We make pneumatic components, and machine builders keep asking us for a short air-driven axis for transfer and feeding stations.
We want a rodless air cylinder of 25 mm bore and 200 mm stroke, with adjustable end positions.

1. Theoretical thrust of 245 N at 0.5 MPa and 392 N at 0.8 MPa, both ways. Proof pressure is 1.2 MPa.
2. The level carriage carries 29 kg, with the centre of mass up to 35 mm fore or aft of its middle (10 N m).
3. Speed up to 1,000 mm/s, with a soft stop at both ends. Tell us if load and speed limit each other.
4. Each end position adjusts by at least 10 mm. This and the softness of the stop are set with hand tools, with the cylinder on the machine.
5. Indoor use at 5 to 60 °C, with dust and light chips.
6. It bolts to existing frames on a 406 x 42 mm pattern, with M6 screws from below or M5 from above. Tool plates fix with four M5 screws on 60 x 30 mm, the 60 along the travel.
7. Air comes in through Rc 1/8 ports. Customers pipe from either long side or from the ends.
8. Our magnetic position switches must fit on both long sides. They need a T-shaped groove, 5 mm wide at the mouth and 6.8 mm inside.
9. No more than 470 mm long, 70 mm wide, 60 mm high and 2 kg.
10. 10,000 a year, all strokes together. Other strokes, and a version piped from one end only, must come from the same tooling.
11. Works cost of 60 euros or less.
12. We have turning, milling, grinding, presses and assembly with leak testing. Regular suppliers cover castings, forgings, extrusions, sintered parts, mouldings in plastic and rubber, springs, sheet metal, cold-formed parts, heat treatment and coatings.

**Design reasoning**

**Getting the force out of the tube**

A 25 mm piston has 491 mm², so it gives 245 N at 0.5 MPa and 392 N at 0.8 MPa. The question is how that force reaches a carriage outside. A closed tube with magnets inside and out needs no slot to seal. But the coupling would have to hold 392 N plus any jolt, and it lets go when overloaded, with 29 kg aboard. Its magnet rings also weigh on a 60 euro target. I choose a slotted tube and a solid neck through the slot. The tube can then lie on the frame along its whole length and be the track as well.

The slot is 5 mm wide and the neck 2.8 mm, so 1.1 mm is free on each side. The neck is 52 mm long, and 392 N shears it at 392 / (2.8 x 52) = 2.7 MPa. The neck, the slider above it and a ring below it are one aluminium extrusion, the yoke. One die serves every stroke, where a yoke milled from solid would turn most of its block into chips.

A piston enters the ring from each end and pushes on it with a shoulder. Its cross pin is 3 mm in a 3.2 mm hole, so the piston finds its own centre in the bore and the pin carries no thrust.

A slotted tube opens under pressure. At 1.2 MPa each half of the bore is pushed outward by 1.2 x 25 = 30 N per mm of length, 16.25 mm above the middle of the 7.5 mm floor. That gives 6 x 488 / 7.5² = 52 MPa in bending and 4 MPa in tension. 6063-T6 carries this easily. The wall behind the switch groove is 5.1 mm and sees about the same stress.

The weight goes down through two acetal strips onto tracks that slope about 10 degrees toward the middle, which centres the slider. With 284 N set 35 mm off centre, the load stays within the strips' half length of 48.75 mm. Contact shrinks to 41 mm, and the peak pressure is 2 x 284 / (41 x 11.2) = 1.2 MPa.

**Closing a slot that something has to pass through**

Two belts close the slot and both stay still, with a wave in each that travels with the slider. The inner one holds the air. It dips 10 mm and passes through the yoke's ring, between the piston seals. The outer one keeps chips out. It rises 10.5 mm over a roller inside the slider.

The inner belt has to bridge 5 mm against the pressure and still bend. I use polyurethane of 64 Shore D with a 2.2 mm web; a soft grade would be pushed out through the slot. I estimate that a 1.9 mm web would hold to about 1.1 MPa at 60 °C. That is above the working pressure but below proof. At 2.2 mm it comes to 1.1 x 2.2 / 1.9 = 1.27 MPa, counting thickness alone. The thicker web stiffens the belt in its wave, and hot pressure still needs a test.

The outer band is spring stainless, 0.15 mm thick, held down by magnet strips beside the slot. Taken as a beam held level at both ends, its wave has a curvature of 6 x 10.5 / 54² = 0.0216 per mm, which stresses it to about 310 MPa. Fatigue life is to be tested.

At each end of the neck, one acetal moulding parts the two belts. Its arms are 4.7 mm wide in the slot, so plastic touches the tube long before the neck can.

**Stopping 29 kg**

At 1,000 mm/s, 29 kg carries 14.5 J. An air cushion costs little: a hollow boss on the head enters a seal in the piston, and the trapped air leaves past a needle. The cushion works over about 14.5 mm, on 440 mm². To take 2 J while 0.5 MPa is still driving, it needs (138 + 245) / 440 = 0.87 MPa on average.

To take the full 14.5 J at no more than proof pressure, it would have to be at least 51 mm long at each end. The boss has only 11 mm to spare in the piston, so each head would move out by about 26 mm. The cylinder would then be about 473 mm long, against a limit of 470, and the heads would lie outside the 406 mm mounting pattern. So load and speed limit each other, which stays open below: about 4 kg at 1,000 mm/s, or 29 kg at about 370 mm/s. Each adjuster also has an M10 x 1 thread for a shock absorber.

The end position is set by an M8 x 1 bolt in a holder clamped to the tube's lips. The bolt meets a hardened stopper, which stands on a steel key across the end of the yoke, so the plastic end cover takes no blow. At 29 kg and 200 mm/s, with an estimated stiffness of 26 kN/mm, the blow is 0.2 x √(29 x 26 x 10⁶) = 5.5 kN. The key's nearer seat takes about 4.3 kN on 23 mm², or 190 MPa. That is above the 170 MPa at which the yoke's aluminium may yield, so the bolt can't take this blow alone, and the seats need a test. A bolt set 11.5 mm in also leaves only 3 mm of cushion. So each adjuster has an absorber of 7 mm stroke in its M10 x 1 thread. It has to take 2 J plus 392 N over that stroke, or 2 + 392 x 0.007 = 4.7 J, and is bought for at least 5 J. It is drawn wound back, as it must be to reach the lock nut. It must then be reset to the bolt, or the bolt lands first. Holder and clamps butt against the head, so they don't rely on grip alone.

**Heads, air and switches**

Both heads are one gravity die casting, turned half round. This halves the tooling, but it puts the two cushion needles on opposite long sides. The needles sit in the side faces because the adjuster's lock plate covers the top above them.

Each head has Rc 1/8 ports on both sides and on the end, plus a smaller one below. One is left open and the rest are plugged. A 5 mm drilling joins the side ports, and at full speed the air in it moves at 491 / 19.6 = 25 m/s. Two hoses connect on the same long side, and the cylinder itself needs no cables. Two lengthwise passages in the tube and a cored blind port in the head serve the version piped from one end.

One magnet in each piston's wear ring works the switches. The two magnets face opposite sides, so each groove has its own.

**Making and assembling it**

The tube is extruded with a web across the slot, which keeps the bore round, and is slit open after machining. Hard anodising gives the seals and strips a surface to run on. Bearing strips, side scrapers and wedge clamps are cut from profiles. A new stroke changes only the lengths of tube, belt, band and magnet strips. Pistons are die-cast, because the ramp under the belt would be slow to mill. Seals are moulded in NBR, and the small guides in acetal. Screws, pins, keys, O-rings, magnets and absorbers are bought.

The carriage is built first, the belt is threaded through it, and both slide into the tube together. Then come heads, band, top cover, end covers, belt clamps and adjusters. To change the band, the adjusters, the slider's covers, head plates and belt clamps come off. The inner belt also needs a head off.

**Against the brief**

1. Thrust: met in theory, 245 and 392 N. Seal friction may take a tenth. Proof pressure is to be tested; the tube works out at 56 MPa. The belt isn't shown to hold it: 1.27 MPa at 60 °C, counting thickness alone, is an estimate only 6% above. Its hot strength and creep must be worked out from the grade's data.
2. Payload: met at rest, 35 mm off centre, with 1.2 MPa on the strips. At 370 mm/s that makes 0.44 MPa m/s, where dry acetal stands about 0.1 nonstop, so grease, pauses and wear are to be worked out. Starts and stops tip the carriage further and are to be tested. A 245 N start adds at least 245 x 0.034 = 8.3 N m to the 10, and the strips lift at 13.8. The wear rings must then hold it down, and their load has to be calculated before release. Side loads rest on the separators, and their wear is to be tested.
3. Speed: missed at full load. 1,000 mm/s holds for about 4 kg at 0.5 MPa, and the cushion is to be tested. At 0.8 MPa it needs (138 + 392) / 440 = 1.2 MPa on average, so its peak passes proof; a lower limit or the absorber's share must be settled. Is 370 mm/s enough at 29 kg, or should we work out a larger absorber for 14.5 J?
4. Adjustment: met, 11.5 mm at each end with hex key, spanner and screwdriver. A bolt set far in uses up most of the cushion. There the absorber makes the soft stop, with at least 5 J against 4.7 J, and this is to be tested. With the absorber left wound back, the soft stop is missed, and 29 kg must then arrive at 100 mm/s or less, which halves the 190 MPa. The blow on the key's seats is to be tested.
5. Environment: the belt at 5 and 60 °C and the scrapers in chips are to be tested.
6. Mounting and tool plate: met, at 406 x 42 and 60 x 30 mm. A 5.15 mm hole carries the M6 thread and still lets an M5 screw pass.
7. Ports: met, on both sides and the end of each head.
8. Switches: the grooves fit, at 5 and 6.8 mm; the switching distance is to be tested.
9. Size and mass: met, at 422 x 60 x 54 mm and 1.8 kg.
10. Shared tooling: met for other strokes. The version piped from one end needs its own drilling of the same head casting.
11. Cost: not costed; the two absorbers add to it. Pieces and assembly must be priced before release.

design.py (build123d, millimetres) builds the pieces and their assembly, and ends with product, the parts list, where each made piece names the folder of its shop programs. Its other words: bodies: what moves as one, the first standing still; joins: how the copies of a body hold; joints: a tree, each at 0 in the pose drawn; after: joints that move first; holds_by: the pair that keeps a setting, or hand, or load; stops: copies that meet at the end of a range; couples: gears, screws, belts and cables; order: each copy with the way it comes from, and how far; show: about six seconds of the product at work; bends: pressed aside as the other moves; in_place: wound, tied or threaded where it sits; carries: the load of its use; yearly: how many are made in a year; spec: the ratings, loads, sizes and flows of such a product; drives: what moves each axis; tools: tool points with their payload. Part 1 of 2:

FILE: design.py
"""Rodless air cylinder, mechanically jointed, basic type: 25 mm bore, 200 mm stroke, air cushions, two stroke adjusters.

y runs along the tube from mid-stroke, x across it, z up from the mounting face. Whatever sits at one end is drawn
for the +y end and turned half round for the other.
"""

import math
from typing import NamedTuple

from build123d import *


X, Y, Z = (1, 0, 0), (0, 1, 0), (0, 0, 1)
NEG_X, NEG_Y, NEG_Z = (-1, 0, 0), (0, -1, 0), (0, 0, -1)
SIDES = (1, -1)
ON_BASE = (Align.CENTER, Align.CENTER, Align.MIN)


class Thread(NamedTuple):
    d: float
    pitch: float
    drill: float


M3, M4, M5 = Thread(3, 0.5, 2.5), Thread(4, 0.7, 3.3), Thread(5, 0.8, 4.2)
M4_FINE, M8_FINE, M10_FINE = Thread(4, 0.5, 3.5), Thread(8, 1, 7), Thread(10, 1, 9)
RC_1_8, RC_1_16 = Thread(9.728, 0.907, 8.7), Thread(7.723, 0.907, 6.7)  # ISO 7-1 pipe threads, drawn parallel


class Bore(NamedTuple):
    """A hole from its mouth along a direction; sink is the diameter of a 90 degree lead-in."""

    at: tuple
    along: tuple
    d: float
    depth: float
    sink: float = 0
    flat: bool = False
    thread: Thread = None
    thread_depth: float = 0
    reamed: bool = False


def tapped(at, along, thread, thread_depth, depth, sink=0, flat=False):
    return Bore(at, along, thread.drill, depth, sink, flat, thread, thread_depth)


# Cylinder
BORE, STROKE = 25, 200
BORE_R = BORE / 2
AXIS_Z = 20  # bore axis above the mounting face
RATED_BAR, TOP_BAR, PROOF_BAR = 5, 8, 12
PAYLOAD_KG, PITCH_NM = 29, 10
# Load and speed trade off: a cushion takes about 2 J (4 kg at 1000 mm/s); a stop bolt set outside it needs its shock absorber, or 100 mm/s or less at 29 kg

# Tube
TUBE_L, TUBE_W, TUBE_H = STROKE + 160, 46, 38.5
TUBE_END = TUBE_L / 2
LIP_X, LIP_Z, FLAT_X = 20, 35.8, 17  # the top lips, which the adjusters grip
TRACK_X, TRACK_Z = 8.2, 37  # inner edge of the sloping bearing tracks
VEE_X, VEE_Z, LEDGE_X, LEDGE_Z = 16.4, 32.2, 21, 28.5
SWITCH_Z, SWITCH_MOUTH, SWITCH_ROOM, SWITCH_LIP, SWITCH_X = 21.7, 5, 6.8, 1.3, 17.6  # T groove for position switches
FOOT_Z, RIB_Z, SUPPORT_X = 5.5, 9.7, 19  # groove for side supports
RELIEF_X, RELIEF_H = (7, 16), 1  # two reliefs in the underside
SLOT_W, SLOT_EDGE, BORE_LEAD = 5, 0.3, 0.6
SEAT_W, SEAT_SLOPE = 8.7, 38  # the seats of the belt's lips, which run out into the bore without a step
CATCH_Z, CATCH_W = 15, 5.8  # above this 45 degree step, from the bore axis, the slot is wider
STRIP_X, STRIP_W, STRIP_H = 6, 3, 1.5  # magnet strips beside the slot
PASSAGE_X, PASSAGE_Z, PASSAGE_D = 16.3, 12.4, 4.5  # two lengthwise air passages
HEAD_SCREWS = [(12, 31.5), (-12, 31.5), (-11, 6)]  # x, z

# Seal belt: z from the bore axis; its ribs, and its dip through the yoke
BELT_WEB_Z, BELT_TOP_Z, BELT_PLAY = 14.7, 16.2, 0.05  # the web bridges the slot against the air
BELT_RIB_T, BELT_RIB_Z, BELT_CATCH, BELT_LEAD = 0.6, 13.8, 0.3, 30  # each rib folds inward from its root to pass the slot
BELT_DIP, BELT_BEND_R, BELT_SLOPE, BELT_LEAVES_Y = 10, 40, 18, 60

BAND_L, BAND_W = STROKE + 184, 16
BAND_T, BAND_SEAT = 0.15, 0.3
BAND_Z = TRACK_Z - BAND_SEAT
BAND_RISE, BAND_LEAVES_Y = 10.5, 54
BAND_BEND_R = (BAND_LEAVES_Y**2 + BAND_RISE**2) / (4 * BAND_RISE)

# Head cover: y from its joint face
HEAD_L, HEAD_W, HEAD_H, HEAD_CORNER_R = 30, 53, 39, 1
MOUNT_X, MOUNT_Y, MOUNT_D, MOUNT_SEAT_D, MOUNT_SEAT_DEPTH, MOUNT_THREAD = 21, HEAD_L - 7, 5.6, 9, 5.5, 9.5
MOUNT_M6 = Thread(6, 1, 5.15)  # ISO 965 6H at its widest, which an M5 screw from above passes; the through hole ends at the thread
PORT_Y, PORT_Z, UPPER_PORT_Z, PORT_THREAD, PORT_DEPTH = HEAD_L - 16, 12, 29, 7.5, 9
BLANK_PORT_D = 8.4  # cored for the centralised version, left blind
END_PORT_X, END_PORT_Z = HEAD_W / 2 - 14.5, 15
FLOOR_PORT_X, FLOOR_PORT_Y, FLOOR_SEAT_D, FLOOR_SEAT_DEPTH = 15.5, HEAD_L - 23.5, 11.4, 1.1
NEEDLE_Y = HEAD_L - 24.5  # in the side face, level with the bore axis, where a screwdriver passes under the adjuster
SPIGOT_D, SPIGOT_L, SPIGOT_LEAD = BORE - 0.2, 8, 0.6
GASKET_ID, GASKET_CORD, GASKET_Y, GASKET_GROOVE_W = 22, 2, -4, 2.65
SEAT_RING_ID, SEAT_RING_CORD, SEAT_RING_DEPTH = 4.5, 1.5, 1.15  # O-rings round the passages
GALLERY_D, CENTRE_D, END_GALLERY_D, BYPASS_D, BYPASS_X = 5, 5.5, 6, 2.5, 7.5  # air drillings
UPPER_GALLERY_D, UPPER_GALLERY_Z = 3.5, 26.5  # passes under a head screw
BALL_D, BALL_SINK, BALL_PRESS = 6, 3.5, 0.07  # shuts the upright drilling from below
HEAD_SCREW_SEAT_D, HEAD_SCREW_SEAT_Y = 7.5, HEAD_L - 4.5
RECESS_W, BELT_GROOVE_W = 22.6, 9
CORE_DRAFT = 3

# Head plate and belt clamp
PLATE_W, PLATE_T, PLATE_CORNER_R = 22, 1, 0.5
PLATE_Z = HEAD_H - PLATE_T
PLATE_SCREW_X, PLATE_SCREW_Y, PLATE_HOLE_D = 7, 15.4, 3.4
BEAD_Y, BEAD_L, BEAD_W, BEAD_H, BEAD_BLEND_R = 13.5, 17, 3, 1.5, 2
TAB_W, TAB_T, TAB_H, TAB_TOP = 11.5, 1, 7.4, 38.6  # the clamp's end, which closes the belt groove
KEEL_W, KEEL_BITE = 2.4, 0.2
GRIP_Y, GRIP_W, GRIP_BITE = (4, 8), 1, 0.1  # ribs that the screws crush onto the band

# Cushion boss and needle
BOSS_D, BOSS_BORE, BOSS_L, BOSS_SEAT_L, BOSS_PRESS, BOSS_NOSE_L, BOSS_NOSE_D = 8, 5, 19, 11, 0.08, 3, 6.9
BARB_H, BARB_L, BARB_GROOVE_D, BARB_GROOVE_W, FINGERS, FINGER_L, FINGER_GAP = 0.35, 1.2, 9, 1.5, 6, 7, 1
NEEDLE_BORE_D, NEEDLE_BORE_X, NEEDLE_THREAD_X, NEEDLE_SEAT_X, NEEDLE_SEAT_D, NEEDLE_SEAT_L = 4.9, 15.5, 9.5, 5, 2.5, 3.5
NEEDLE_MOUTH_D, NEEDLE_MOUTH_X, RETAINER_T, RETAINER_ID = 6, 25, 0.3, 4
NEEDLE_TURNS, NEEDLE_OPEN = 4, 1
NEEDLE_TIP_L, NEEDLE_TIP_D, NEEDLE_CONE_L, NEEDLE_STEM_D = 2, 2, 4, 3  # z from the circle that shuts on the seat
NEEDLE_THREAD, NEEDLE_HEAD, NEEDLE_HEAD_D = (5.5, 11), (12.5, 18), 4.8
NEEDLE_RING_Z, NEEDLE_RING_ID, NEEDLE_RING_CORD, NEEDLE_GROOVE_D, NEEDLE_GROOVE_W = 14.5, 3, 1.05, 3.15, 1.5
NEEDLE_SLOT_W, NEEDLE_SLOT_DEPTH = 0.5, 1.2  # for a 0.4 x 2.5 screwdriver

# Yoke, whose upper part is the slider
SLIDER_L, SLIDER_W, SLIDER_TOP, SLIDER_UNDER = 110, 42, 54, 40.2
YOKE_L = 98
YOKE_END = YOKE_L / 2
STRIP_L = YOKE_L - 0.5  # what lies in its grooves between the end covers
LOAD_X, LOAD_Y, LOAD_THREAD = 15, 30, 9  # M5 on 60 x 30
SIDE_HOLE_Z, SIDE_SEAT_D, SIDE_SEAT_DEPTH = SLIDER_TOP - 6, 10, 2
MOUTH_W = 18.8
CHANNEL_W, CHANNEL_Z, STEP_Y, STEP_Z, CHANNEL_R = 17.6, 45, 12, 40.5, 3
BRIDGE_Z, NECK_W, RING_D, RING_BORE, RING_END = 37.6, 2.8, 23, 16.6, 26
COVER_W, COVER_T, COVER_Z, COVER_PLAY, COVER_CORNER_R = 20.2, 0.4, 52.8, 0.25, 0.3
BEARING_X, BEARING_W, BEARING_TOP, DOVETAIL, PROFILE_PLAY = 13.4, 5.6, 41.4, 0.5, 0.15
WIPER_X, WIPER_T, WIPER_TOP, WIPER_HEAD = 18.9, 1, 41.9, 2  # side scrapers, which float in their grooves
KEY_L, KEY_W, KEY_H, KEY_Z = 25, 8, 7, 47  # DIN 6885 A; it carries the blow of the stop bolt across the channel
KEYWAY = (KEY_L + 0.2, KEY_W + 0.1)
ROLLER_D, ROLLER_L, AXLE_D, AXLE_L = 6, 9, 3, 14
ROLLER_Z = BAND_Z + BAND_RISE - ROLLER_D / 2
ROLLER_POCKET, ROLLER_POCKET_R, ROLLER_POCKET_Z, AXLE_SLOT_W = (9.8, 8), 1.5, 40.7, 3.1
PIN_D, PIN_L, PIN_Y, PIN_DROP = 3, 22, 20.5, 2  # spring pins, tight in both walls of the yoke's ring
PIN_CLEAR = 3.2  # the piston floats on its pin, so that it centres in the bore and thrusts with its shoulder
SADDLE_W, SADDLE_Y, SADDLE_Z = 11, (20, 33), 38.5  # belt separator
ARM_W, ARM_L, ARM_Z, FINGER_W = 4.7, 3.5, 33.4, 2.6
CHEEK_L, CHEEK_TOP, CHEEK_PLAY, CHEEK_LEAD, CHEEK_DRAFT = 6, BRIDGE_Z - 1, 0.05, 0.3, 0.5  # the arms run on along both sides of the neck
HOOK_W, HOOK_L, HOOK_H, HOOK_Z = 2, 3, 1.8, AXIS_Z + RING_BORE / 2 - 0.2  # reaches into the yoke's ring
TAIL_W, TAIL_T, TAIL_Y = 6, 1.2, 12.5  # springs the peg into its hole
PEG_D, PEG_L, PEG_Y, PEG_PLAY = 2.5, 0.7, 14.5, 0.1

# Piston and wear ring: y from the slider's centre
SHANK_Y, SHANK_D, BODY_D, PISTON_DRAFT, FLANGE_ROOT_R = 15, 16.3, 18.4, 1, 0.6
FLANGE_D, FLANGE_LEAD, SEAL_Y, SEAL_GROOVE_W, SEAL_GROOVE_D, NOSE_D = 24.2, 0.5, 63, 4, 18.6, 23
NOSE_Y = TUBE_END - SPIGOT_L - STROKE / 2 - 0.5
NOSE_BORE, NOSE_BORE_Y, CUSHION_Y, CUSHION_GROOVE_W, CUSHION_GROOVE_D = 9.6, 42, 66.6, 3.15, 12.6
SEAL_LIP_Z, CUSHION_LIP_Z = 3.2, 2.4
SHANK_CORE_D, SHANK_CORE_DROP, SHANK_CORE_Y = 7, 2.9, 39
NOTCH_W, NOTCH_L = 3, 3
WEAR_D, WEAR_RELIEF_D, WEAR_BAND, WEAR_GAP_W, WEAR_PLAY = 24.8, 23.4, 8, 9.2, 0.1
WEAR_Y = RING_END + 0.3
WEAR_FLAT_Z, WEAR_FLAT_DRAFT = -11.8, 1  # a flat under both bands keeps the gate's stub and the parting line off the bore
RAMP_CROWN_R, RAMP_CROWN_H = BORE_R - 1, 1.1  # rounder than the belt's underside, so that a ramp bears on the belt's body and spares its lips
RAMP_R, RAMP_Y = 34, 48.5  # the wear ring's ramp bends more tightly than the belt, so that its nose lies clear of it
PISTON_RELIEF = 0.3  # the piston's ramp stays this far under the belt
MAGNET_D, MAGNET_T, MAGNET_X, MAGNET_PLAY = 5, 1.5, 9.35, 0.1
MAGNET_Y = RING_END + MAGNET_D / 2 + MAGNET_PLAY

# Slider end cover, stoppers and scraper: y from the yoke's end
CAP_W, CAP_T, CAP_EAR_T, CAP_TOP, CAP_BROW_Z = 41, (SLIDER_L - YOKE_L) / 2, 3.3, SLIDER_TOP - 0.2, 50.8
CAP_EAR_X = 11.6
CAP_GAP = 1  # above the tube
CAP_SCREW_X, CAP_SCREW_Z, CAP_THREAD = 15.7, 46.5, 9.5
SPACER_D, SPACER_BORE, SPACER_L, SPACER_EDGE = 6.5, 4.2, 2.8, 0.2
SPACER_FLANGE_D, SPACER_FLANGE_T = 8, 1
STOPPER_X, STOPPER_W, STOPPER_R, STOPPER_PLAY = 6, 8, 1, 0.15
STOPPER_FOOT_L, STOPPER_FOOT_T, STOPPER_FLOAT = 10.5, 2, 0.2  # it stands on the key, and the end cover only keeps it in
SCRAPER_T, SCRAPER_W, SCRAPER_WING_W, SCRAPER_Z = 3, 16, 20, (40, 41.7)
SCRAPER_LIP_Z = BAND_Z + BAND_T - 0.1  # drawn free, pressing on the band

# Stroke adjuster: y from the middle of the holder
HOLDER_W, HOLDER_L, HOLDER_TOP, SKIRT, SKIRT_LAND, EDGE = 60, 20, 53.5, 2.6, 0.3, 0.3
HOLDER_Y = TUBE_END - HOLDER_L / 2
CLAMP_SCREW_X, CLAMP_SCREW_Y, CLAMP_SEAT_D, CLAMP_SEAT_Z, M5_CLEAR = 24.5, 5, 9.2, 48.2, 5.5
CLAMP_UNDER, CLAMP_INNER_X, CLAMP_NOSE_X, CLAMP_GAP = 32, 21, 17.2, 0.6
BOLT_X, BOLT_Z, ABSORBER_X, LOCK_SCREW_X = -STOPPER_X, KEY_Z, 6.5, 16.7
LOCK_W, LOCK_T, LOCK_H, LOCK_CORNER = 44, 6, 12, 1
BOLT_L, BOLT_OUT, BOLT_TRAVEL, BOLT_TIP_D, BOLT_KEY, BOLT_SOCKET = 25, 8, 11.5, 5.6, 4, 4
BOLT_BACK = BOLT_OUT - (HOLDER_Y - HOLDER_L / 2 - STROKE / 2 - SLIDER_L / 2)  # from as set to full stroke
NUT_AF, NUT_T = 13, 4  # ISO 4035; a thicker nut would meet the slider at full stroke
ABSORBER_L, ABSORBER_STROKE, ABSORBER_ROD_D, ABSORBER_BACK = 47, 7, 3, 2.5  # drawn wound back into the holder, as for setting the stop bolt
PLUG_L, SMALL_PLUG_L = 7, 6

# Holes
TUBE_HOLES = [tapped((s * x, s * TUBE_END, z), (0, -s, 0), M4, 11, 13.5, sink=4.4) for s in SIDES for x, z in HEAD_SCREWS]


def port(at, along):
    return tapped(at, along, RC_1_8, PORT_THREAD, PORT_DEPTH, sink=10, flat=True)


def on_needle_axis(x):
    return (x, NEEDLE_Y, AXIS_Z)


# Air goes from a port along a cross gallery and up an upright one to the centre bore and the cushion boss.
# What the cushion traps comes through the bypass to the needle, and past its seat into the centre bore.
PORT_FLOOR_X = HEAD_W / 2 - PORT_DEPTH
HEAD_HOLES = {
    "joint face": [
        *[Bore((s * PASSAGE_X, 0, PASSAGE_Z), Y, SEAT_RING_ID + 2 * SEAT_RING_CORD + 0.3, SEAT_RING_DEPTH, flat=True) for s in SIDES],
        Bore((PASSAGE_X, 0, PASSAGE_Z), Y, 4, PORT_Y),
        Bore((BYPASS_X, -SPIGOT_L, AXIS_Z), Y, BYPASS_D, SPIGOT_L + NEEDLE_Y),
    ],
    "end": [
        *[Bore((x, HEAD_L, z), NEG_Y, HEAD_SCREW_SEAT_D, HEAD_L - HEAD_SCREW_SEAT_Y, flat=True) for x, z in HEAD_SCREWS],
        *[Bore((x, HEAD_L, z), NEG_Y, 4.3, HEAD_L + 1) for x, z in HEAD_SCREWS],
        port((END_PORT_X, HEAD_L, END_PORT_Z), NEG_Y),
        Bore((END_PORT_X, HEAD_L, END_PORT_Z), NEG_Y, END_GALLERY_D, HEAD_L - PORT_Y + 1),
    ],
    "top": [
        *[Bore((s * MOUNT_X, MOUNT_Y, HEAD_H), NEG_Z, MOUNT_SEAT_D, MOUNT_SEAT_DEPTH, flat=True) for s in SIDES],
        *[Bore((s * MOUNT_X, MOUNT_Y, HEAD_H), NEG_Z, MOUNT_D, HEAD_H - MOUNT_THREAD) for s in SIDES],
        *[tapped((s * PLATE_SCREW_X, PLATE_SCREW_Y, BAND_Z), NEG_Z, M3, 5, 6) for s in SIDES],
    ],
    "underside": [
        *[tapped((s * MOUNT_X, MOUNT_Y, 0), Z, MOUNT_M6, MOUNT_THREAD, MOUNT_THREAD + 3 * MOUNT_M6.pitch, sink=6.4) for s in SIDES],
        Bore((FLOOR_PORT_X, FLOOR_PORT_Y, 0), Z, FLOOR_SEAT_D, FLOOR_SEAT_DEPTH, flat=True),
        tapped((FLOOR_PORT_X, FLOOR_PORT_Y, FLOOR_SEAT_DEPTH), Z, RC_1_16, SMALL_PLUG_L + 0.7, 9.5),
        Bore((0, PORT_Y, 0), Z, BALL_D - BALL_PRESS, BALL_SINK + BALL_D / 2 + 0.2, sink=BALL_D + 1, flat=True, reamed=True),
        Bore((0, PORT_Y, 0), Z, GALLERY_D, UPPER_GALLERY_Z + 1),
    ],
    "needle side": [
        *[port((HEAD_W / 2, PORT_Y, z), NEG_X) for z in (PORT_Z, UPPER_PORT_Z)],
        Bore((PORT_FLOOR_X, PORT_Y, PORT_Z), NEG_X, GALLERY_D, 2 * PORT_FLOOR_X + 0.5, flat=True),
        Bore((PORT_FLOOR_X, PORT_Y, UPPER_GALLERY_Z), NEG_X, UPPER_GALLERY_D, PORT_FLOOR_X, flat=True),
    ],
    "needle": [
        Bore(on_needle_axis(HEAD_W / 2), NEG_X, NEEDLE_MOUTH_D, HEAD_W / 2 - NEEDLE_MOUTH_X, flat=True),
        Bore(on_needle_axis(NEEDLE_MOUTH_X), NEG_X, NEEDLE_BORE_D, NEEDLE_MOUTH_X - NEEDLE_BORE_X, sink=NEEDLE_BORE_D + 0.6, flat=True, reamed=True),
        tapped(on_needle_axis(NEEDLE_BORE_X), NEG_X, M4_FINE, NEEDLE_BORE_X - NEEDLE_THREAD_X, NEEDLE_BORE_X - NEEDLE_SEAT_X, flat=True),
        Bore(on_needle_axis(NEEDLE_SEAT_X), NEG_X, NEEDLE_SEAT_D, NEEDLE_SEAT_L, flat=True, reamed=True),
    ],
    "plain side": [port((-HEAD_W / 2, PORT_Y, PORT_Z), X)],
    "axis": [
        Bore((0, -SPIGOT_L, AXIS_Z), Y, BOSS_D, BOSS_SEAT_L, sink=BOSS_D + 0.8, flat=True),
        Bore((0, -SPIGOT_L, AXIS_Z), Y, CENTRE_D, SPIGOT_L + PORT_Y + 3),
    ],
}
YOKE_HOLES = {
    "top": [
        *[tapped((s * LOAD_X, t * LOAD_Y, SLIDER_TOP), NEG_Z, M5, LOAD_THREAD, 10.3, sink=6) for s in SIDES for t in SIDES],
        *[Bore((0, s * PEG_Y, STEP_Z), NEG_Z, PEG_D, 2 * PEG_L, flat=True) for s in SIDES],
    ],
    "ends": [tapped((s * CAP_SCREW_X, t * YOKE_END, CAP_SCREW_Z), (0, -t, 0), M4, CAP_THREAD, 11.5, sink=4.4) for t in SIDES for s in SIDES],
    "sides": [
        *[Bore((s * SLIDER_W / 2, 0, SIDE_HOLE_Z), (-s, 0, 0), SIDE_SEAT_D, SIDE_SEAT_DEPTH, flat=True) for s in SIDES],
        *[tapped((s * (SLIDER_W / 2 - SIDE_SEAT_DEPTH), 0, SIDE_HOLE_Z), (-s, 0, 0), M5, LOAD_THREAD - SIDE_SEAT_DEPTH, 8.3, sink=5.6) for s in SIDES],
    ],
    "pins": [Bore((RING_D / 2, s * PIN_Y, AXIS_Z - PIN_DROP), NEG_X, PIN_D, RING_D + 1) for s in SIDES],
}
PISTON_HOLES = [Bore((SHANK_D / 2, PIN_Y, -PIN_DROP), NEG_X, PIN_CLEAR, SHANK_D + 1)]
CLAMP_SCREWS = [(s * CLAMP_SCREW_X, t * CLAMP_SCREW_Y) for s in SIDES for t in SIDES]
HOLDER_HOLES = {
    "top": [
        *[Bore((x, y, HOLDER_TOP), NEG_Z, CLAMP_SEAT_D, HOLDER_TOP - CLAMP_SEAT_Z, flat=True) for x, y in CLAMP_SCREWS],
        *[Bore((x, y, HOLDER_TOP), NEG_Z, M5_CLEAR, HOLDER_TOP - TUBE_H + 0.5) for x, y in CLAMP_SCREWS],
    ],
    "face": [
        tapped((x, -HOLDER_L / 2, BOLT_Z), Y, thread, HOLDER_L + 2 * thread.pitch, HOLDER_L + 4, sink=sink)
        for x, thread, sink in ((BOLT_X, M8_FINE, 9), (ABSORBER_X, M10_FINE, 11.4), (LOCK_SCREW_X, M5, 7), (-LOCK_SCREW_X, M5, 7))  # M10 x 1 takes a shock absorber
    ],
}
CLAMP_HOLES = [tapped((CLAMP_SCREW_X, s * CLAMP_SCREW_Y, TUBE_H - CLAMP_GAP), NEG_Z, M5, 8, 10, sink=5.4) for s in SIDES]
LOCK_HOLES = [
    *[Bore((s * LOCK_SCREW_X, 0, 0), Y, M5_CLEAR, LOCK_T + 1) for s in SIDES],
    Bore((BOLT_X, 0, 0), Y, 8.5, LOCK_T + 1),  # the key reaches the stop bolt through it
    tapped((ABSORBER_X, 0, 0), Y, M10_FINE, LOCK_T + 2, LOCK_T + 4),
]


# Sketches and features that several pieces share


def outline(corners):
    """A closed outline through (u, v) or (u, v, corner radius)."""
    with BuildSketch() as sketch:
        Polygon(*[corner[:2] for corner in corners], align=None)
        for u, v, radius in (corner for corner in corners if len(corner) == 3):
            fillet(sketch.vertices().sort_by_distance((u, v, 0))[0], radius)
    return sketch.sketch


def both_sides(half):
    return [*half, *[(-corner[0], *corner[1:]) for corner in reversed(half)]]


def across(y):
    """The plane across the tube at y: x to the right, z up, its normal toward -y."""
    return Plane.XZ.offset(-y)


def drill(bores):
    for bore in bores:
        r, mouth = bore.d / 2, (bore.thread.d if bore.thread else bore.d) / 2
        corners = [(0, 0), (bore.sink / 2, 0), (mouth, bore.sink / 2 - mouth)] if bore.sink else [(0, 0), (mouth, 0)]
        if bore.thread:
            corners += [(mouth, bore.thread_depth), (r, bore.thread_depth)]
        corners += [(r, bore.depth), (0, bore.depth + (0 if bore.flat else r / math.tan(math.radians(59))))]
        mouth_plane = Plane(bore.at, z_dir=bore.along)
        revolve(mouth_plane * (Plane.XZ * outline(corners)), Axis(bore.at, bore.along), mode=Mode.SUBTRACT)


def hex_socket(z, across_flats, depth):
    with BuildSketch(Plane.XY.offset(z)) as socket:
        RegularPolygon(across_flats / 2, 6, major_radius=False)
    return Solid.extrude(socket.sketch.face(), (0, 0, -depth))


def track_z(x):
    return TRACK_Z + (TUBE_H - TRACK_Z) * (x - TRACK_X) / (FLAT_X - TRACK_X)


def seat_z(x):
    """The sloping seat of a belt lip, from the bore axis."""
    return math.sqrt(BORE_R**2 - (SEAT_W / 2) ** 2) + (SEAT_W / 2 - x) * math.tan(math.radians(SEAT_SLOPE))


def belt_line(lift, end):
    """The crown of the belt's underside, moved square to itself by lift, in (y, z from the bore axis) from y = 0 to end."""
    sin, cos = math.sin(math.radians(BELT_SLOPE)), math.cos(math.radians(BELT_SLOPE))
    straight = (BELT_DIP - 2 * BELT_BEND_R * (1 - cos)) / sin
    low_y, low_z = BELT_LEAVES_Y - 2 * BELT_BEND_R * sin - straight * cos, BORE_R - BELT_DIP
    inner, outer = BELT_BEND_R - lift, BELT_BEND_R + lift
    leaves_low = (low_y + inner * sin, low_z + BELT_BEND_R - inner * cos)
    meets_high = (BELT_LEAVES_Y - outer * sin, BORE_R - BELT_BEND_R + outer * cos)
    with BuildLine() as line:
        Line((0, low_z + lift), (low_y, low_z + lift))
        RadiusArc((low_y, low_z + lift), leaves_low, -inner)
        Line(leaves_low, meets_high)
        RadiusArc(meets_high, (BELT_LEAVES_Y, BORE_R + lift), outer)
        Line((BELT_LEAVES_Y, BORE_R + lift), (end, BORE_R + lift))
    return line.wire()


def band_line(lift, end):
    """The band's underside, moved square to itself by lift, in (y, z) from y = 0 to end."""
    sin = BAND_LEAVES_Y / 2 / BAND_BEND_R
    turn = (BAND_LEAVES_Y / 2 + lift * sin, BAND_Z + BAND_RISE / 2 + lift * math.sqrt(1 - sin**2))
    with BuildLine() as line:
        RadiusArc((0, BAND_Z + BAND_RISE + lift), turn, BAND_BEND_R + lift)
        RadiusArc(turn, (BAND_LEAVES_Y, BAND_Z + lift), lift - BAND_BEND_R)
        Line((BAND_LEAVES_Y, BAND_Z + lift), (end, BAND_Z + lift))
    return line.wire()


def closed_to(line, z):
    """The side view between such a line and the level z, on the plane x = 0."""
    start, end = sorted((line @ 0, line @ 1), key=lambda point: point.X)
    with BuildSketch(Plane.YZ) as side:
        with BuildLine():
            add(line)
            Polyline(end, (end.X, z), (start.X, z), start)
        make_face()
    return side.sketch


# Tube, belt and band


def tube_section():
    side = TUBE_W / 2
    switch = [(side, SWITCH_MOUTH / 2, 0.4), (side - SWITCH_LIP, SWITCH_MOUTH / 2), (side - SWITCH_LIP, SWITCH_ROOM / 2), (SWITCH_X, SWITCH_ROOM / 2, 0.8)]
    half = [
        (RELIEF_X[0], 0), (RELIEF_X[0] + RELIEF_H, RELIEF_H), (RELIEF_X[1] - RELIEF_H, RELIEF_H), (RELIEF_X[1], 0),
        (side, 0, 0.6), (side, FOOT_Z, 0.6), (SUPPORT_X, FOOT_Z, 0.5), (SUPPORT_X, RIB_Z - 2, 0.5), (side, RIB_Z, 0.5),
        *[(x, SWITCH_Z - z, *r) for x, z, *r in switch], *[(x, SWITCH_Z + z, *r) for x, z, *r in reversed(switch)],
        (side, LEDGE_Z, 0.6), (LEDGE_X, LEDGE_Z, 0.5), (VEE_X, VEE_Z, 0.8), (LIP_X, LIP_Z, 0.5), (LIP_X, TUBE_H, 0.5), (FLAT_X, TUBE_H),
        (TRACK_X, TRACK_Z), (TRACK_X, BAND_Z),
    ]
    throat, wide, step = SLOT_W / 2, CATCH_W / 2, AXIS_Z + CATCH_Z
    slot = [
        (SEAT_W / 2 + 1, AXIS_Z + seat_z(SEAT_W / 2 + 1)), (throat, AXIS_Z + seat_z(throat), 0.5), (throat, step, 0.3), (wide, step + wide - throat),
        (wide, BAND_Z - SLOT_EDGE), (wide + SLOT_EDGE, BAND_Z),
    ]
    with BuildSketch() as section:
        add(outline(both_sides(half)))
        add(outline(both_sides(slot)), mode=Mode.SUBTRACT)
        with Locations((0, AXIS_Z)):
            Circle(BORE_R, mode=Mode.SUBTRACT)
        with Locations(*[(s * STRIP_X, BAND_Z - STRIP_H / 2) for s in SIDES]):
            Rectangle(STRIP_W + 0.3, STRIP_H, mode=Mode.SUBTRACT)
        with Locations(*[(s * PASSAGE_X, PASSAGE_Z) for s in SIDES]):
            Circle(PASSAGE_D / 2, mode=Mode.SUBTRACT)
    return section.sketch


def make_tube():
    with BuildPart() as tube:
        extrude(across(TUBE_END) * tube_section(), TUBE_L, dir=NEG_Y)
        drill([*TUBE_HOLES, *[Bore((0, s * TUBE_END, AXIS_Z), (0, -s, 0), BORE - 1, 2, sink=BORE + 2 * BORE_LEAD, flat=True) for s in SIDES]])
    return tube.part


def belt_section():
    """The underside completes the bore, and each lip feathers out between bore and seat. The ridges stand high on the ribs, above the web."""
    rib, ridge = SLOT_W / 2 - BELT_PLAY, SLOT_W / 2 + BELT_CATCH
    tip = rib - BELT_PLAY
    lead_z = BELT_TOP_Z - (ridge - tip) / math.tan(math.radians(BELT_LEAD))
    with BuildSketch() as section:
        add(outline(both_sides([
            (SEAT_W / 2 + 1, seat_z(SEAT_W / 2 + 1)), (rib, seat_z(rib)), (rib, CATCH_Z), (ridge, CATCH_Z + ridge - rib), (ridge, lead_z), (tip, BELT_TOP_Z),
            (rib - BELT_RIB_T, BELT_TOP_Z), (rib - BELT_RIB_T, BELT_RIB_Z, 0.2), (FINGER_W / 2 - 0.2, BELT_WEB_Z),
        ])))
        Circle(BORE_R, mode=Mode.SUBTRACT)
    return section.sketch


BELT_END = TUBE_END + HEAD_L - 0.5


def make_seal_belt():
    """Extruded straight, and drawn as the slider bends it at mid-stroke."""
    with BuildPart() as belt:
        sweep(across(BELT_END) * belt_section(), path=Plane.YZ * belt_line(0, BELT_END))
        mirror(about=Plane.XZ)
    return belt.part


def make_dust_band():
    """Flat spring strip, drawn as the slider lifts it at mid-stroke."""
    with BuildPart() as band:
        extrude(closed_to(band_line(BAND_T, BAND_L / 2), 0), BAND_W / 2, both=True)
        extrude(closed_to(band_line(0, BAND_L / 2), 0), BAND_W / 2, both=True, mode=Mode.SUBTRACT)
        mirror(about=Plane.XZ)
    return band.part


# Head cover and what it carries


def head_casting(stock=0):
    """The head before it is drilled, with stock on the underside, the joint face and the spigot."""
    with BuildPart() as head:
        with BuildSketch(Plane.XY.offset(-stock)):
            with Locations((0, (HEAD_L - stock) / 2)):
                Rectangle(HEAD_W, HEAD_L + stock)
        extrude(amount=HEAD_H + stock)
        top, end = head.faces().sort_by(Axis.Z)[-1], head.faces().sort_by(Axis.Y)[-1]
        fillet([*top.edges().filter_by(Axis.Y), *end.edges().sort_by(Axis.Z)[1:]], HEAD_CORNER_R)
        with BuildSketch(across(0)):
            with Locations((0, HEAD_H)):
                Rectangle(RECESS_W, 2 * (HEAD_H - BAND_Z))
            add(outline(both_sides([(BELT_GROOVE_W / 2, AXIS_Z + BORE_R - 2), (BELT_GROOVE_W / 2 + 0.15, BAND_Z)])))
            with Locations((0, AXIS_Z)):
                Circle(BORE_R, mode=Mode.SUBTRACT)
        extrude(amount=HEAD_L, both=True, mode=Mode.SUBTRACT)
        with BuildSketch(across(0)):
            with Locations((0, AXIS_Z)):
                Circle(SPIGOT_D / 2 + 2 * stock)
        extrude(amount=SPIGOT_L + stock, taper=2 if stock else 0)
        with BuildSketch(Plane.YZ.offset(-HEAD_W / 2)):
            with Locations((PORT_Y, UPPER_PORT_Z)):
                Circle(BLANK_PORT_D / 2)
        extrude(amount=PORT_DEPTH, taper=CORE_DRAFT, mode=Mode.SUBTRACT)
    return head.part


def make_head_cover():
    with BuildPart() as head:
        add(head_casting())
        chamfer(head.faces().sort_by(Axis.Y)[0].edges(), SPIGOT_LEAD)
        with BuildSketch(across(GASKET_Y)):
            with Locations((0, AXIS_Z)):
                Circle(BORE_R)
                Circle(GASKET_ID / 2, mode=Mode.SUBTRACT)
        extrude(amount=GASKET_GROOVE_W / 2, both=True, mode=Mode.SUBTRACT)
        for bores in HEAD_HOLES.values():
            drill(bores)
        drill([Bore((0, BOSS_SEAT_L - SPIGOT_L, AXIS_Z), NEG_Y, BARB_GROOVE_D, BARB_GROOVE_W, flat=True)])
    return head.part


def finger_gaps():
    with BuildPart() as gaps:
        with BuildSketch(Plane.XY.offset(-BOSS_SEAT_L)):
            with PolarLocations(BOSS_D / 2, FINGERS):
                Rectangle(BOSS_D / 2, FINGER_GAP)
        extrude(amount=FINGER_L)
    return gaps.part


def boss_body():
    lean = math.tan(math.radians(0.6))
    stem, sealing = (BOSS_D + BOSS_PRESS) / 2, BOSS_L - BOSS_NOSE_L
    barb, catch = BOSS_D / 2 + BARB_H, BARB_L - BOSS_SEAT_L
    with BuildPart() as boss:
        revolve(Plane.XZ * outline([
            (BOSS_BORE / 2 + lean * (BOSS_L + BOSS_SEAT_L), -BOSS_SEAT_L), (barb - 0.5, -BOSS_SEAT_L), (barb, catch - 0.2), (barb, catch), (stem, catch), (stem, 0),
            (stem - lean * sealing, sealing), (BOSS_NOSE_D / 2, BOSS_L), (BOSS_BORE / 2, BOSS_L),
        ]), Axis.Z)
    return boss.part


def make_cushion_boss():
    """z from the spigot's face into the chamber. A pressed land seals it; barbed fingers behind the land keep it in."""
    with BuildPart() as boss:
        add(boss_body())
        add(finger_gaps(), mode=Mode.SUBTRACT)
    return boss.part


def needle_profile():
    thread, head, groove = M4_FINE.d / 2, NEEDLE_HEAD_D / 2, NEEDLE_GROOVE_D / 2
    lower, upper = NEEDLE_RING_Z - NEEDLE_GROOVE_W / 2, NEEDLE_RING_Z + NEEDLE_GROOVE_W / 2
    return [
        (NEEDLE_TIP_D / 2, -NEEDLE_TIP_L), (NEEDLE_STEM_D / 2, NEEDLE_CONE_L - NEEDLE_TIP_L), (NEEDLE_STEM_D / 2, NEEDLE_THREAD[0] - 0.7),
        (thread, NEEDLE_THREAD[0]), (thread, NEEDLE_HEAD[0] - 0.45), (head, NEEDLE_HEAD[0]),
        (head, lower), (groove, lower), (groove, upper), (head, upper), (head, NEEDLE_HEAD[1]),
    ]


def make_cushion_needle():
    with BuildPart() as needle:
        revolve(Plane.XZ * outline([(0, -NEEDLE_TIP_L), *needle_profile(), (0, NEEDLE_HEAD[1])]), Axis.Z)
        with Locations((0, 0, NEEDLE_HEAD[1])):
            Box(2 * NEEDLE_HEAD_D, NEEDLE_SLOT_W, 2 * NEEDLE_SLOT_DEPTH, mode=Mode.SUBTRACT)
    return needle.part


def make_belt_clamp():
    """z from its underside. Two ribs pinch the band's end, the keel the belt's; both are drawn uncrushed."""
    band_end = BAND_L / 2 - TUBE_END
    with BuildPart() as clamp:
        with BuildSketch():
            with Locations((0, HEAD_L / 2)):
                Rectangle(PLATE_W, HEAD_L)
            with Locations(*[(s * PLATE_SCREW_X, PLATE_SCREW_Y) for s in SIDES]):
                Circle(PLATE_HOLE_D / 2, mode=Mode.SUBTRACT)
        extrude(amount=PLATE_Z - BAND_Z)
        Box(BAND_W + 0.6, 2 * band_end + 0.6, 2 * BAND_SEAT, mode=Mode.SUBTRACT)
        with Locations(*[(0, y, BAND_T - GRIP_BITE) for y in GRIP_Y]):
            Box(BAND_W - 1, GRIP_W, BAND_SEAT, align=ON_BASE)
        with BuildSketch():
            with Locations((0, (band_end + HEAD_L) / 2)):
                SlotOverall(HEAD_L - band_end - 2, KEEL_W, rotation=90)
        extrude(amount=AXIS_Z + BELT_WEB_Z - KEEL_BITE - BAND_Z, taper=1)
        top = TAB_TOP - BAND_Z
        with BuildPart():
            extrude(across(HEAD_L) * outline(both_sides([(TAB_W / 2 - 0.8, top - TAB_H, 1.5), (TAB_W / 2, 0), (TAB_W / 2, top, 0.3)])), TAB_T, dir=Y)
            side = [(HEAD_L + 0.06, top - TAB_H), (HEAD_L + TAB_T - 0.06, top - TAB_H), (HEAD_L + TAB_T, 0), (HEAD_L + TAB_T, top), (HEAD_L, top), (HEAD_L, 0)]
            extrude(Plane.YZ * outline(side), TAB_W, both=True, mode=Mode.INTERSECT)
    return clamp.part


def make_head_plate():
    with BuildPart() as plate:
        with BuildSketch():
            with Locations((0, HEAD_L / 2)):
                RectangleRounded(PLATE_W, HEAD_L, PLATE_CORNER_R)
            with Locations(*[(s * PLATE_SCREW_X, PLATE_SCREW_Y) for s in SIDES]):
                Circle(PLATE_HOLE_D / 2, mode=Mode.SUBTRACT)
        extrude(amount=PLATE_T)
        for z, mode in ((PLATE_T, Mode.ADD), (0, Mode.SUBTRACT)):
            for level, grown in ((z, 2 * BEAD_H), (z + BEAD_H, 0)):
                with BuildSketch(Plane.XY.offset(level)):
                    with Locations((0, BEAD_Y)):
                        SlotOverall(BEAD_L + grown, BEAD_W + grown, rotation=90)
            loft(ruled=True, mode=mode)
        fillet(plate.faces().sort_by(Axis.Z)[-1].edges(), BEAD_BLEND_R)
    return plate.part


# Moving assembly


def bearing_section(play=0):
    """The strip under the +x side of the slider; with play, its groove."""
    inner, outer = BEARING_X - BEARING_W / 2 - play, BEARING_X + BEARING_W / 2 + play
    return outline([
        (inner, track_z(inner)), (outer, track_z(outer)), (outer, SLIDER_UNDER), (outer + DOVETAIL, BEARING_TOP),
        (inner - DOVETAIL, BEARING_TOP), (inner, SLIDER_UNDER),
    ])


def side_scraper_section(play=0):
    stem, head, top = WIPER_T / 2 + play, WIPER_HEAD / 2 + play, WIPER_TOP + 2 * play
    half = [(stem, TUBE_H), (stem, WIPER_TOP - 1.1 - play), (head, WIPER_TOP - 0.7 - play), (head, top, 0.3)]
    return outline([(WIPER_X + x, *rest) for x, *rest in both_sides(half)])


def yoke_section():
    groove, side = COVER_W / 2 + COVER_PLAY, SLIDER_W / 2
    half = [
        (NECK_W / 2, AXIS_Z), (NECK_W / 2, BRIDGE_Z, 0.8), (TRACK_X - 0.7, BRIDGE_Z), (BEARING_X - BEARING_W / 2, BRIDGE_Z + 1), (BEARING_X - BEARING_W / 2, SLIDER_UNDER),
        (side, SLIDER_UNDER, 0.4), (side, SLIDER_TOP, 0.8), (MOUTH_W / 2, SLIDER_TOP), (MOUTH_W / 2, COVER_Z + COVER_T + COVER_PLAY),
        (groove, COVER_Z + COVER_T + COVER_PLAY), (groove, COVER_Z), (CHANNEL_W / 2, COVER_Z), (CHANNEL_W / 2, CHANNEL_Z),
    ]
    with BuildSketch() as grooves:
        add([bearing_section(PROFILE_PLAY), side_scraper_section(PROFILE_PLAY)])
        mirror(about=Plane.YZ)
    with BuildSketch() as section:
        add(outline(both_sides(half)))
        add(grooves.sketch, mode=Mode.SUBTRACT)
        with Locations((0, AXIS_Z)):
            Circle(RING_D / 2)
            Circle(RING_BORE / 2, mode=Mode.SUBTRACT)
    return section.sketch


def make_yoke():
    with BuildPart() as yoke:
        extrude(across(YOKE_END) * yoke_section(), YOKE_L, dir=NEG_Y)
        # The ring and the neck stop short of the slider's ends
        with Locations(*[(0, s * (RING_END + YOKE_END / 2), 0) for s in SIDES]):
            Box(RING_D + 1, YOKE_END, BRIDGE_Z, align=ON_BASE, mode=Mode.SUBTRACT)
        # The band climbs through a window at each end, over a step to the roller
        for start, floor in ((STEP_Y, STEP_Z), (RING_END, BRIDGE_Z)):
            with BuildSketch(Plane.XY.offset(floor)):
                with Locations(*[(0, s * (start + YOKE_END / 2)) for s in SIDES]):
                    RectangleRounded(CHANNEL_W, YOKE_END, CHANNEL_R)
            extrude(amount=CHANNEL_Z - floor, mode=Mode.SUBTRACT)
        with BuildSketch(Plane.XY.offset(CHANNEL_Z)):
            RectangleRounded(*ROLLER_POCKET, ROLLER_POCKET_R)
        extrude(amount=ROLLER_POCKET_Z - CHANNEL_Z, mode=Mode.SUBTRACT)
        with BuildSketch(Plane.XY.offset(CHANNEL_Z)):
            SlotCenterToCenter(AXLE_L, AXLE_SLOT_W)
        extrude(amount=ROLLER_Z - AXLE_D / 2 - CHANNEL_Z, mode=Mode.SUBTRACT)
        with BuildSketch(*[across(s * YOKE_END) for s in SIDES]):
            with Locations((0, KEY_Z)):
                SlotOverall(*KEYWAY)
        extrude(amount=KEY_H, both=True, mode=Mode.SUBTRACT)
        for bores in YOKE_HOLES.values():
            drill(bores)
    return yoke.part


def piston_r(y, d=BODY_D):
    """The radius of the piston's drafted body, which is d across at the yoke's ring."""
    return d / 2 + (y - RING_END) * math.tan(math.radians(PISTON_DRAFT))


def over_ramp(half_width):
    """The room above a crowned ramp, in (x, z from the bore axis) where the belt lies in its seat."""
    with BuildSketch() as room:
        add(outline(both_sides([(half_width, BORE_R - RAMP_CROWN_H), (half_width, 2 * BORE_R)])))
        with Locations((0, BORE_R - RAMP_CROWN_R)):
            Circle(RAMP_CROWN_R, mode=Mode.SUBTRACT)
    return room.sketch


def piston_body(head):
    """Shank, body and belt ramp as cast, under a head of the given (r, y) outline."""
    with BuildPart() as piston:
        revolve(outline([
            (0, SHANK_Y), (piston_r(SHANK_Y, SHANK_D) - 0.6, SHANK_Y), (piston_r(SHANK_Y + 1, SHANK_D), SHANK_Y + 1), (SHANK_D / 2, RING_END), (BODY_D / 2, RING_END),
            (piston_r(BELT_LEAVES_Y), BELT_LEAVES_Y, FLANGE_ROOT_R), *head,
        ]), Axis.Y)
        with BuildPart(mode=Mode.SUBTRACT):
            sweep(Pos(Z=-PISTON_RELIEF) * (across(NOSE_Y) * over_ramp(BORE_R)), path=Plane.YZ * belt_line(0, NOSE_Y))
            split(bisect_by=across(BELT_LEAVES_Y), keep=Keep.TOP)
        with Locations((0, RING_END, -SHANK_D / 2 - 0.05)):
            Box(NOTCH_W + 0.4, NOTCH_L, 3, align=(Align.CENTER, Align.MIN, Align.MAX), mode=Mode.SUBTRACT)
        with BuildSketch(across(SHANK_Y)):
            with Locations((0, -SHANK_CORE_DROP)):
                Circle(SHANK_CORE_D / 2)
        extrude(amount=SHANK_Y - SHANK_CORE_Y, taper=2, mode=Mode.SUBTRACT)
    return piston.part


def make_piston():
    seal_end, cushion_end, bore = SEAL_Y + SEAL_GROOVE_W, CUSHION_Y + CUSHION_GROOVE_W, NOSE_BORE / 2
    with BuildPart() as piston:
        add(piston_body([
            (FLANGE_D / 2 - FLANGE_LEAD, BELT_LEAVES_Y), (FLANGE_D / 2, BELT_LEAVES_Y + FLANGE_LEAD), (FLANGE_D / 2, SEAL_Y),
            (SEAL_GROOVE_D / 2, SEAL_Y), (SEAL_GROOVE_D / 2, seal_end),
            (NOSE_D / 2, seal_end), (NOSE_D / 2, NOSE_Y - 1), (NOSE_D / 2 - 1, NOSE_Y), (0, NOSE_Y),
        ]))
        drill([Bore((0, NOSE_Y, 0), NEG_Y, NOSE_BORE, NOSE_Y - NOSE_BORE_Y, sink=NOSE_BORE + 1, flat=True), *PISTON_HOLES])
        revolve(outline([(bore - 1, CUSHION_Y), (CUSHION_GROOVE_D / 2, CUSHION_Y), (CUSHION_GROOVE_D / 2, cushion_end), (bore - 1, cushion_end)]), Axis.Y, mode=Mode.SUBTRACT)
    return piston.part


def magnet_pocket():
    """Open to the rear, where the yoke's ring shuts it."""
    with BuildPart() as pocket:
        with BuildSketch(Plane.YZ):
            with Locations((MAGNET_Y - MAGNET_D / 2, 0)):
                SlotCenterToCenter(MAGNET_D, MAGNET_D + 2 * MAGNET_PLAY)
        extrude(amount=MAGNET_X + MAGNET_T + MAGNET_PLAY)
    return pocket.part


def wear_ring_mouth():
    """The lead-in of the bore, which clears the root of the piston's flange."""
    back = BELT_LEAVES_Y - FLANGE_ROOT_R
    return [(piston_r(back) + WEAR_PLAY + FLANGE_ROOT_R, BELT_LEAVES_Y), (piston_r(back) + WEAR_PLAY, back)]


def wear_ring_window():
    """The belt's way: open behind the ramp, and above the ramp until this runs out into the front band."""
    with BuildPart() as window:
        extrude(outline(both_sides([(WEAR_GAP_W / 2 + 0.3, WEAR_Y), (WEAR_GAP_W / 2, RAMP_Y)])), BORE, dir=Z)
        revolve(across(BELT_LEAVES_Y) * over_ramp(WEAR_GAP_W / 2), Axis((0, BELT_LEAVES_Y, BORE_R - RAMP_R), X), 30)
    return window.part


def make_wear_ring():
    """Two bands run in the bore. The ramp rises flush into the front one, which presses the belt home ahead of the piston's flange."""
    rear, front, band, relief = WEAR_Y, BELT_LEAVES_Y, WEAR_D / 2, WEAR_RELIEF_D / 2
    with BuildPart() as ring:
        revolve(outline([
            (piston_r(rear) + WEAR_PLAY, rear), (band - 0.4, rear), (band, rear + 0.8), (band, rear + WEAR_BAND), (relief, rear + WEAR_BAND + 0.7),
            (relief, front - WEAR_BAND - 0.7), (band, front - WEAR_BAND), (band, front - 0.8), (band - 0.4, front), *wear_ring_mouth(),
        ]), Axis.Y)
        flat_rise = band * math.tan(math.radians(WEAR_FLAT_DRAFT))
        flat = outline([(0, WEAR_FLAT_Z), *both_sides([(band, WEAR_FLAT_Z + flat_rise), (band, -BORE)])])
        extrude(across(rear) * flat, front - rear, dir=Y, mode=Mode.SUBTRACT)
        add(magnet_pocket(), mode=Mode.SUBTRACT)
        add(wear_ring_window(), mode=Mode.SUBTRACT)
        with Locations((0, rear, -SHANK_D / 2 - 0.2)):
            Box(NOTCH_W, NOTCH_L - 0.6, 2, align=(Align.CENTER, Align.MIN, Align.MAX))
    return ring.part


def make_piston_seal():
    """A U-cup, lips toward the chamber, drawn free."""
    inner, width = SEAL_GROOVE_D / 2, SEAL_GROOVE_W - 0.4
    with BuildPart() as seal:
        revolve(Plane.XZ * outline([
            (inner, 0), (BORE_R - 0.3, 0), (BORE_R + 0.25, SEAL_LIP_Z), (BORE_R - 0.1, width), (BORE_R - 0.65, width), (BORE_R - 1.2, 1.5, 0.3),
            (inner + 1.2, 1.5, 0.3), (inner + 0.7, width), (inner + 0.1, width), (inner - 0.2, SEAL_LIP_Z),
        ]), Axis.Z)
    return seal.part


def make_cushion_seal():
    """Its lip grips the boss against the trapped air, and lets the supply past on the way out; drawn free."""
    outer, lip, width = CUSHION_GROOVE_D / 2, BOSS_D / 2 - 0.35, CUSHION_GROOVE_W - 0.25
    with BuildPart() as seal:
        revolve(Plane.XZ * outline([
            (BOSS_D / 2 + 0.4, 0), (outer, 0), (outer + 0.3, CUSHION_LIP_Z), (outer - 0.1, width), (outer - 0.8, width), (outer - 1, 1.4),
            (BOSS_D / 2 + 0.9, 1.4), (lip + 0.9, width), (lip + 0.4, width), (lip, CUSHION_LIP_Z),
        ]), Axis.Z)
    return seal.part


def neck_room():
    """The gap between the separator's cheeks, seen from above, with its lead-in."""
    root, tip = NECK_W / 2 + CHEEK_PLAY, RING_END - CHEEK_L
    mouth = root + (CHEEK_L - CHEEK_LEAD) * math.tan(math.radians(CHEEK_DRAFT))
    return outline(both_sides([(root + CHEEK_LEAD, tip), (mouth, tip + CHEEK_LEAD), (root, RING_END)]))

def make_belt_separator():
    """A saddle that lifts the band, side arms in the slot and a finger that holds the belt down.

    The arms' cheeks lie between the yoke's neck and the slot's flanks, and pass side loads straight from one to the other.
    Hook and saddle straddle the yoke's neck. The belt's drag rocks the tail onto the step, and so keeps its peg in the hole.
    """
    with BuildPart() as separator:
        with BuildSketch(Plane.XY.offset(STEP_Z)):
            with Locations((0, sum(SADDLE_Y) / 2)):
                RectangleRounded(SADDLE_W, SADDLE_Y[1] - SADDLE_Y[0], 0.5)
        extrude(amount=CHANNEL_Z - STEP_Z, taper=1)
        with BuildSketch(Plane.XY.offset(STEP_Z)):
            with Locations((0, (RING_END + SADDLE_Y[1]) / 2)):
                RectangleRounded(SADDLE_W, SADDLE_Y[1] - RING_END, 0.5)
        extrude(amount=SADDLE_Z - STEP_Z)
        extrude(closed_to(band_line(-0.05, NOSE_Y), SLIDER_TOP), SADDLE_W, both=True, mode=Mode.SUBTRACT)
        with BuildSketch(Plane.XY.offset(SADDLE_Z)):
            with Locations((0, RING_END + ARM_L / 2)):
                RectangleRounded(ARM_W, ARM_L, 0.5)
        extrude(amount=ARM_Z - SADDLE_Z)
        with BuildSketch(Plane.XY.offset(ARM_Z)):
            with Locations((0, RING_END + (ARM_L / 2 - CHEEK_L) / 2)):
                Rectangle(ARM_W, CHEEK_L + ARM_L / 2)
            add(neck_room(), mode=Mode.SUBTRACT)
        extrude(amount=CHEEK_TOP - ARM_Z)
        with BuildSketch(Plane.XY.offset(ARM_Z)):
            with Locations((0, RING_END + ARM_L / 2)):
                RectangleRounded(FINGER_W, ARM_L - 0.2, 0.5)
        extrude(amount=AXIS_Z + 4 - ARM_Z, taper=0.6)
        extrude(Pos(Z=AXIS_Z) * closed_to(belt_line(BELT_WEB_Z - BORE_R + 0.05, NOSE_Y), 0), ARM_W, both=True, mode=Mode.SUBTRACT)
        root, tip = RING_END + 0.3, RING_END - HOOK_L
        hook = [(root, HOOK_Z), (tip + 0.8, HOOK_Z), (tip, HOOK_Z - 0.4), (tip, HOOK_Z - HOOK_H + 0.6), (root, HOOK_Z - HOOK_H)]
        extrude(Plane.YZ * outline(hook), HOOK_W / 2, both=True)
        with BuildSketch(Plane.XY.offset(STEP_Z)):
            with Locations((0, (TAIL_Y + SADDLE_Y[0] + 1) / 2)):
                RectangleRounded(TAIL_W, SADDLE_Y[0] + 1 - TAIL_Y, 0.5)
        extrude(amount=TAIL_T)
        with Locations((0, PEG_Y, STEP_Z - PEG_L)):
            Cylinder((PEG_D - PEG_PLAY) / 2, PEG_L, align=ON_BASE)
        lead_in = [(PEG_Y - PEG_D / 2, STEP_Z), (PEG_Y - PEG_D / 2, STEP_Z - PEG_L), (PEG_Y, STEP_Z - PEG_L)]
        extrude(Plane.YZ * outline(lead_in), PEG_D, both=True, mode=Mode.SUBTRACT)
    return separator.part


def make_guide_roller():
    with BuildPart() as roller:
        r, bore, end = ROLLER_D / 2, AXLE_D / 2 + 0.1, ROLLER_L / 2
        half = [(bore, 0), (r, 0), (r - 0.05, end - 0.3), (r - 0.35, end), (bore + 0.05, end)]  # crowned by its draft
        revolve(Plane.XZ * outline(half), Axis.Z)
        mirror(about=Plane.XY)
    return roller.part


def make_bearing_strip():
    with BuildPart() as strip:
        extrude(across(STRIP_L / 2) * bearing_section(), STRIP_L, dir=NEG_Y)
    return strip.part


def make_side_scraper():
    with BuildPart() as scraper:
        extrude(across(STRIP_L / 2) * side_scraper_section(), STRIP_L, dir=NEG_Y)
    return scraper.part


def make_top_cover():
    with BuildPart() as cover:
        with BuildSketch():
            RectangleRounded(COVER_W, STRIP_L, COVER_CORNER_R)
        extrude(amount=COVER_T)
    return cover.part


def make_end_cover():
    brow_x = CAP_W / 2 - 4.5
    face = both_sides([(TRACK_X, TRACK_Z + CAP_GAP), (FLAT_X - 0.5, TUBE_H + CAP_GAP), (FLAT_X + 0.5, SLIDER_UNDER + 0.3), (CAP_W / 2, SLIDER_UNDER + 0.3, 0.4), (CAP_W / 2, CAP_TOP, 0.6)])
    with BuildPart() as cover:
        extrude(across(0) * outline(face), CAP_T, dir=Y, taper=0.6)
        # The brow is bevelled toward each side, and the ears below it are thin, for the screw heads
        for s in SIDES:
            extrude(outline([(s * brow_x, CAP_T), (s * CAP_W / 2, CAP_T - 0.8), (s * CAP_W / 2, CAP_T)]), SLIDER_TOP, dir=Z, mode=Mode.SUBTRACT)
            ear = outline([(s * CAP_EAR_X, TRACK_Z), (s * CAP_W, TRACK_Z), (s * CAP_W, CAP_BROW_Z), (s * CAP_EAR_X, CAP_BROW_Z)])
            extrude(across(CAP_EAR_T) * ear, CAP_T, dir=Y, mode=Mode.SUBTRACT)
        # Seats for the spacers
        with BuildSketch(across(SPACER_L)):
            with Locations(*[(s * CAP_SCREW_X, CAP_SCREW_Z) for s in SIDES]):
                Circle(SPACER_FLANGE_D / 2 + 0.15)
        extrude(amount=-CAP_T, mode=Mode.SUBTRACT)
        drill([Bore((s * CAP_SCREW_X, 0, CAP_SCREW_Z), Y, SPACER_D + 0.2, CAP_T) for s in SIDES])
        add(cap_pockets(), mode=Mode.SUBTRACT)
    return cover.part


def scraper_face(play=0):
    body, wing = SCRAPER_W / 2 + play, SCRAPER_WING_W / 2 + play
    return outline(both_sides([(body, SCRAPER_LIP_Z), (body, SCRAPER_Z[0] - play), (wing, SCRAPER_Z[0] - play, 0.5), (wing, SCRAPER_Z[1] + play, 0.5)]))


def cap_pockets():
    # Behind the end cover, for the scraper and the stoppers' feet
    window, radius = STOPPER_W + 2 * STOPPER_PLAY, STOPPER_R + STOPPER_PLAY
    with BuildPart() as pockets:
        extrude(across(0) * scraper_face(0.1), SCRAPER_T, dir=Y)
        for width, depth in ((STOPPER_FOOT_L + 2 * STOPPER_PLAY, STOPPER_FOOT_T + STOPPER_FLOAT), (window, CAP_T)):
            with BuildSketch(across(0)):
                with Locations(*[(s * STOPPER_X, KEY_Z) for s in SIDES]):
                    RectangleRounded(width, window, radius)
            extrude(amount=-depth, taper=0.6)
    return pockets.part


def make_scraper():
    """Its lip lays the band down and wipes it."""
    with BuildPart() as scraper:
        extrude(across(0) * scraper_face(), SCRAPER_T, dir=Y)
        lead_in = outline([(0, SCRAPER_LIP_Z), (SCRAPER_T - 0.8, SCRAPER_LIP_Z), (0, SCRAPER_LIP_Z + 3)])
        extrude(Plane.YZ * lead_in, SCRAPER_W, both=True, mode=Mode.SUBTRACT)
    return scraper.part


def make_stopper():
    """z from the key. It reaches through the end cover, so that the stop bolt's blow passes through steel alone."""
    with BuildPart() as stopper:
        for width, height in ((STOPPER_FOOT_L, STOPPER_FOOT_T), (STOPPER_W, CAP_T)):
            with BuildSketch():
                RectangleRounded(width, STOPPER_W, STOPPER_R)
            extrude(amount=height)
    return stopper.part


def make_spacer():
    """Its flange holds the end cover; its sleeve takes the screw's force."""
    with BuildPart() as spacer:
        Cylinder(SPACER_D / 2, SPACER_L, align=ON_BASE)
        with Locations((0, 0, SPACER_L)):
            Cylinder(SPACER_FLANGE_D / 2, SPACER_FLANGE_T, align=ON_BASE)
        rims = spacer.edges().filter_by(GeomType.CIRCLE).sort_by(Axis.Z)
        chamfer([rims[0], rims[-1]], SPACER_EDGE)
        Hole(SPACER_BORE / 2)
    return spacer.part


# Stroke adjuster


def holder_section():
    side = HOLDER_W / 2
    return outline(both_sides([(side - SKIRT - SKIRT_LAND, TUBE_H), (side - SKIRT_LAND, TUBE_H - SKIRT), (side, TUBE_H - SKIRT), (side, HOLDER_TOP - EDGE), (side - EDGE, HOLDER_TOP)]))


def make_adjuster_holder():
    with BuildPart() as holder:
        extrude(across(HOLDER_L / 2) * holder_section(), HOLDER_L, dir=NEG_Y)
        for bores in HOLDER_HOLES.values():
            drill(bores)
    return holder.part


def clamp_section():
    """The holder's skirt wedges it inward as the screws draw its nose up under the tube's lip."""
    side, top = HOLDER_W / 2, TUBE_H - CLAMP_GAP
    return outline([
        (CLAMP_NOSE_X, CLAMP_UNDER, 0.4), (side, CLAMP_UNDER, 0.6), (side, TUBE_H - SKIRT - SKIRT_LAND), (side - SKIRT - SKIRT_LAND + CLAMP_GAP, top), (CLAMP_INNER_X, top, 0.3),
        (CLAMP_INNER_X, LIP_Z), (LIP_X, LIP_Z), (CLAMP_NOSE_X, LIP_Z - (LIP_X - CLAMP_NOSE_X), 0.4),
    ])


def make_wedge_clamp():
    with BuildPart() as clamp:
        extrude(across(HOLDER_L / 2) * clamp_section(), HOLDER_L, dir=NEG_Y)
        drill(CLAMP_HOLES)
    return clamp.part
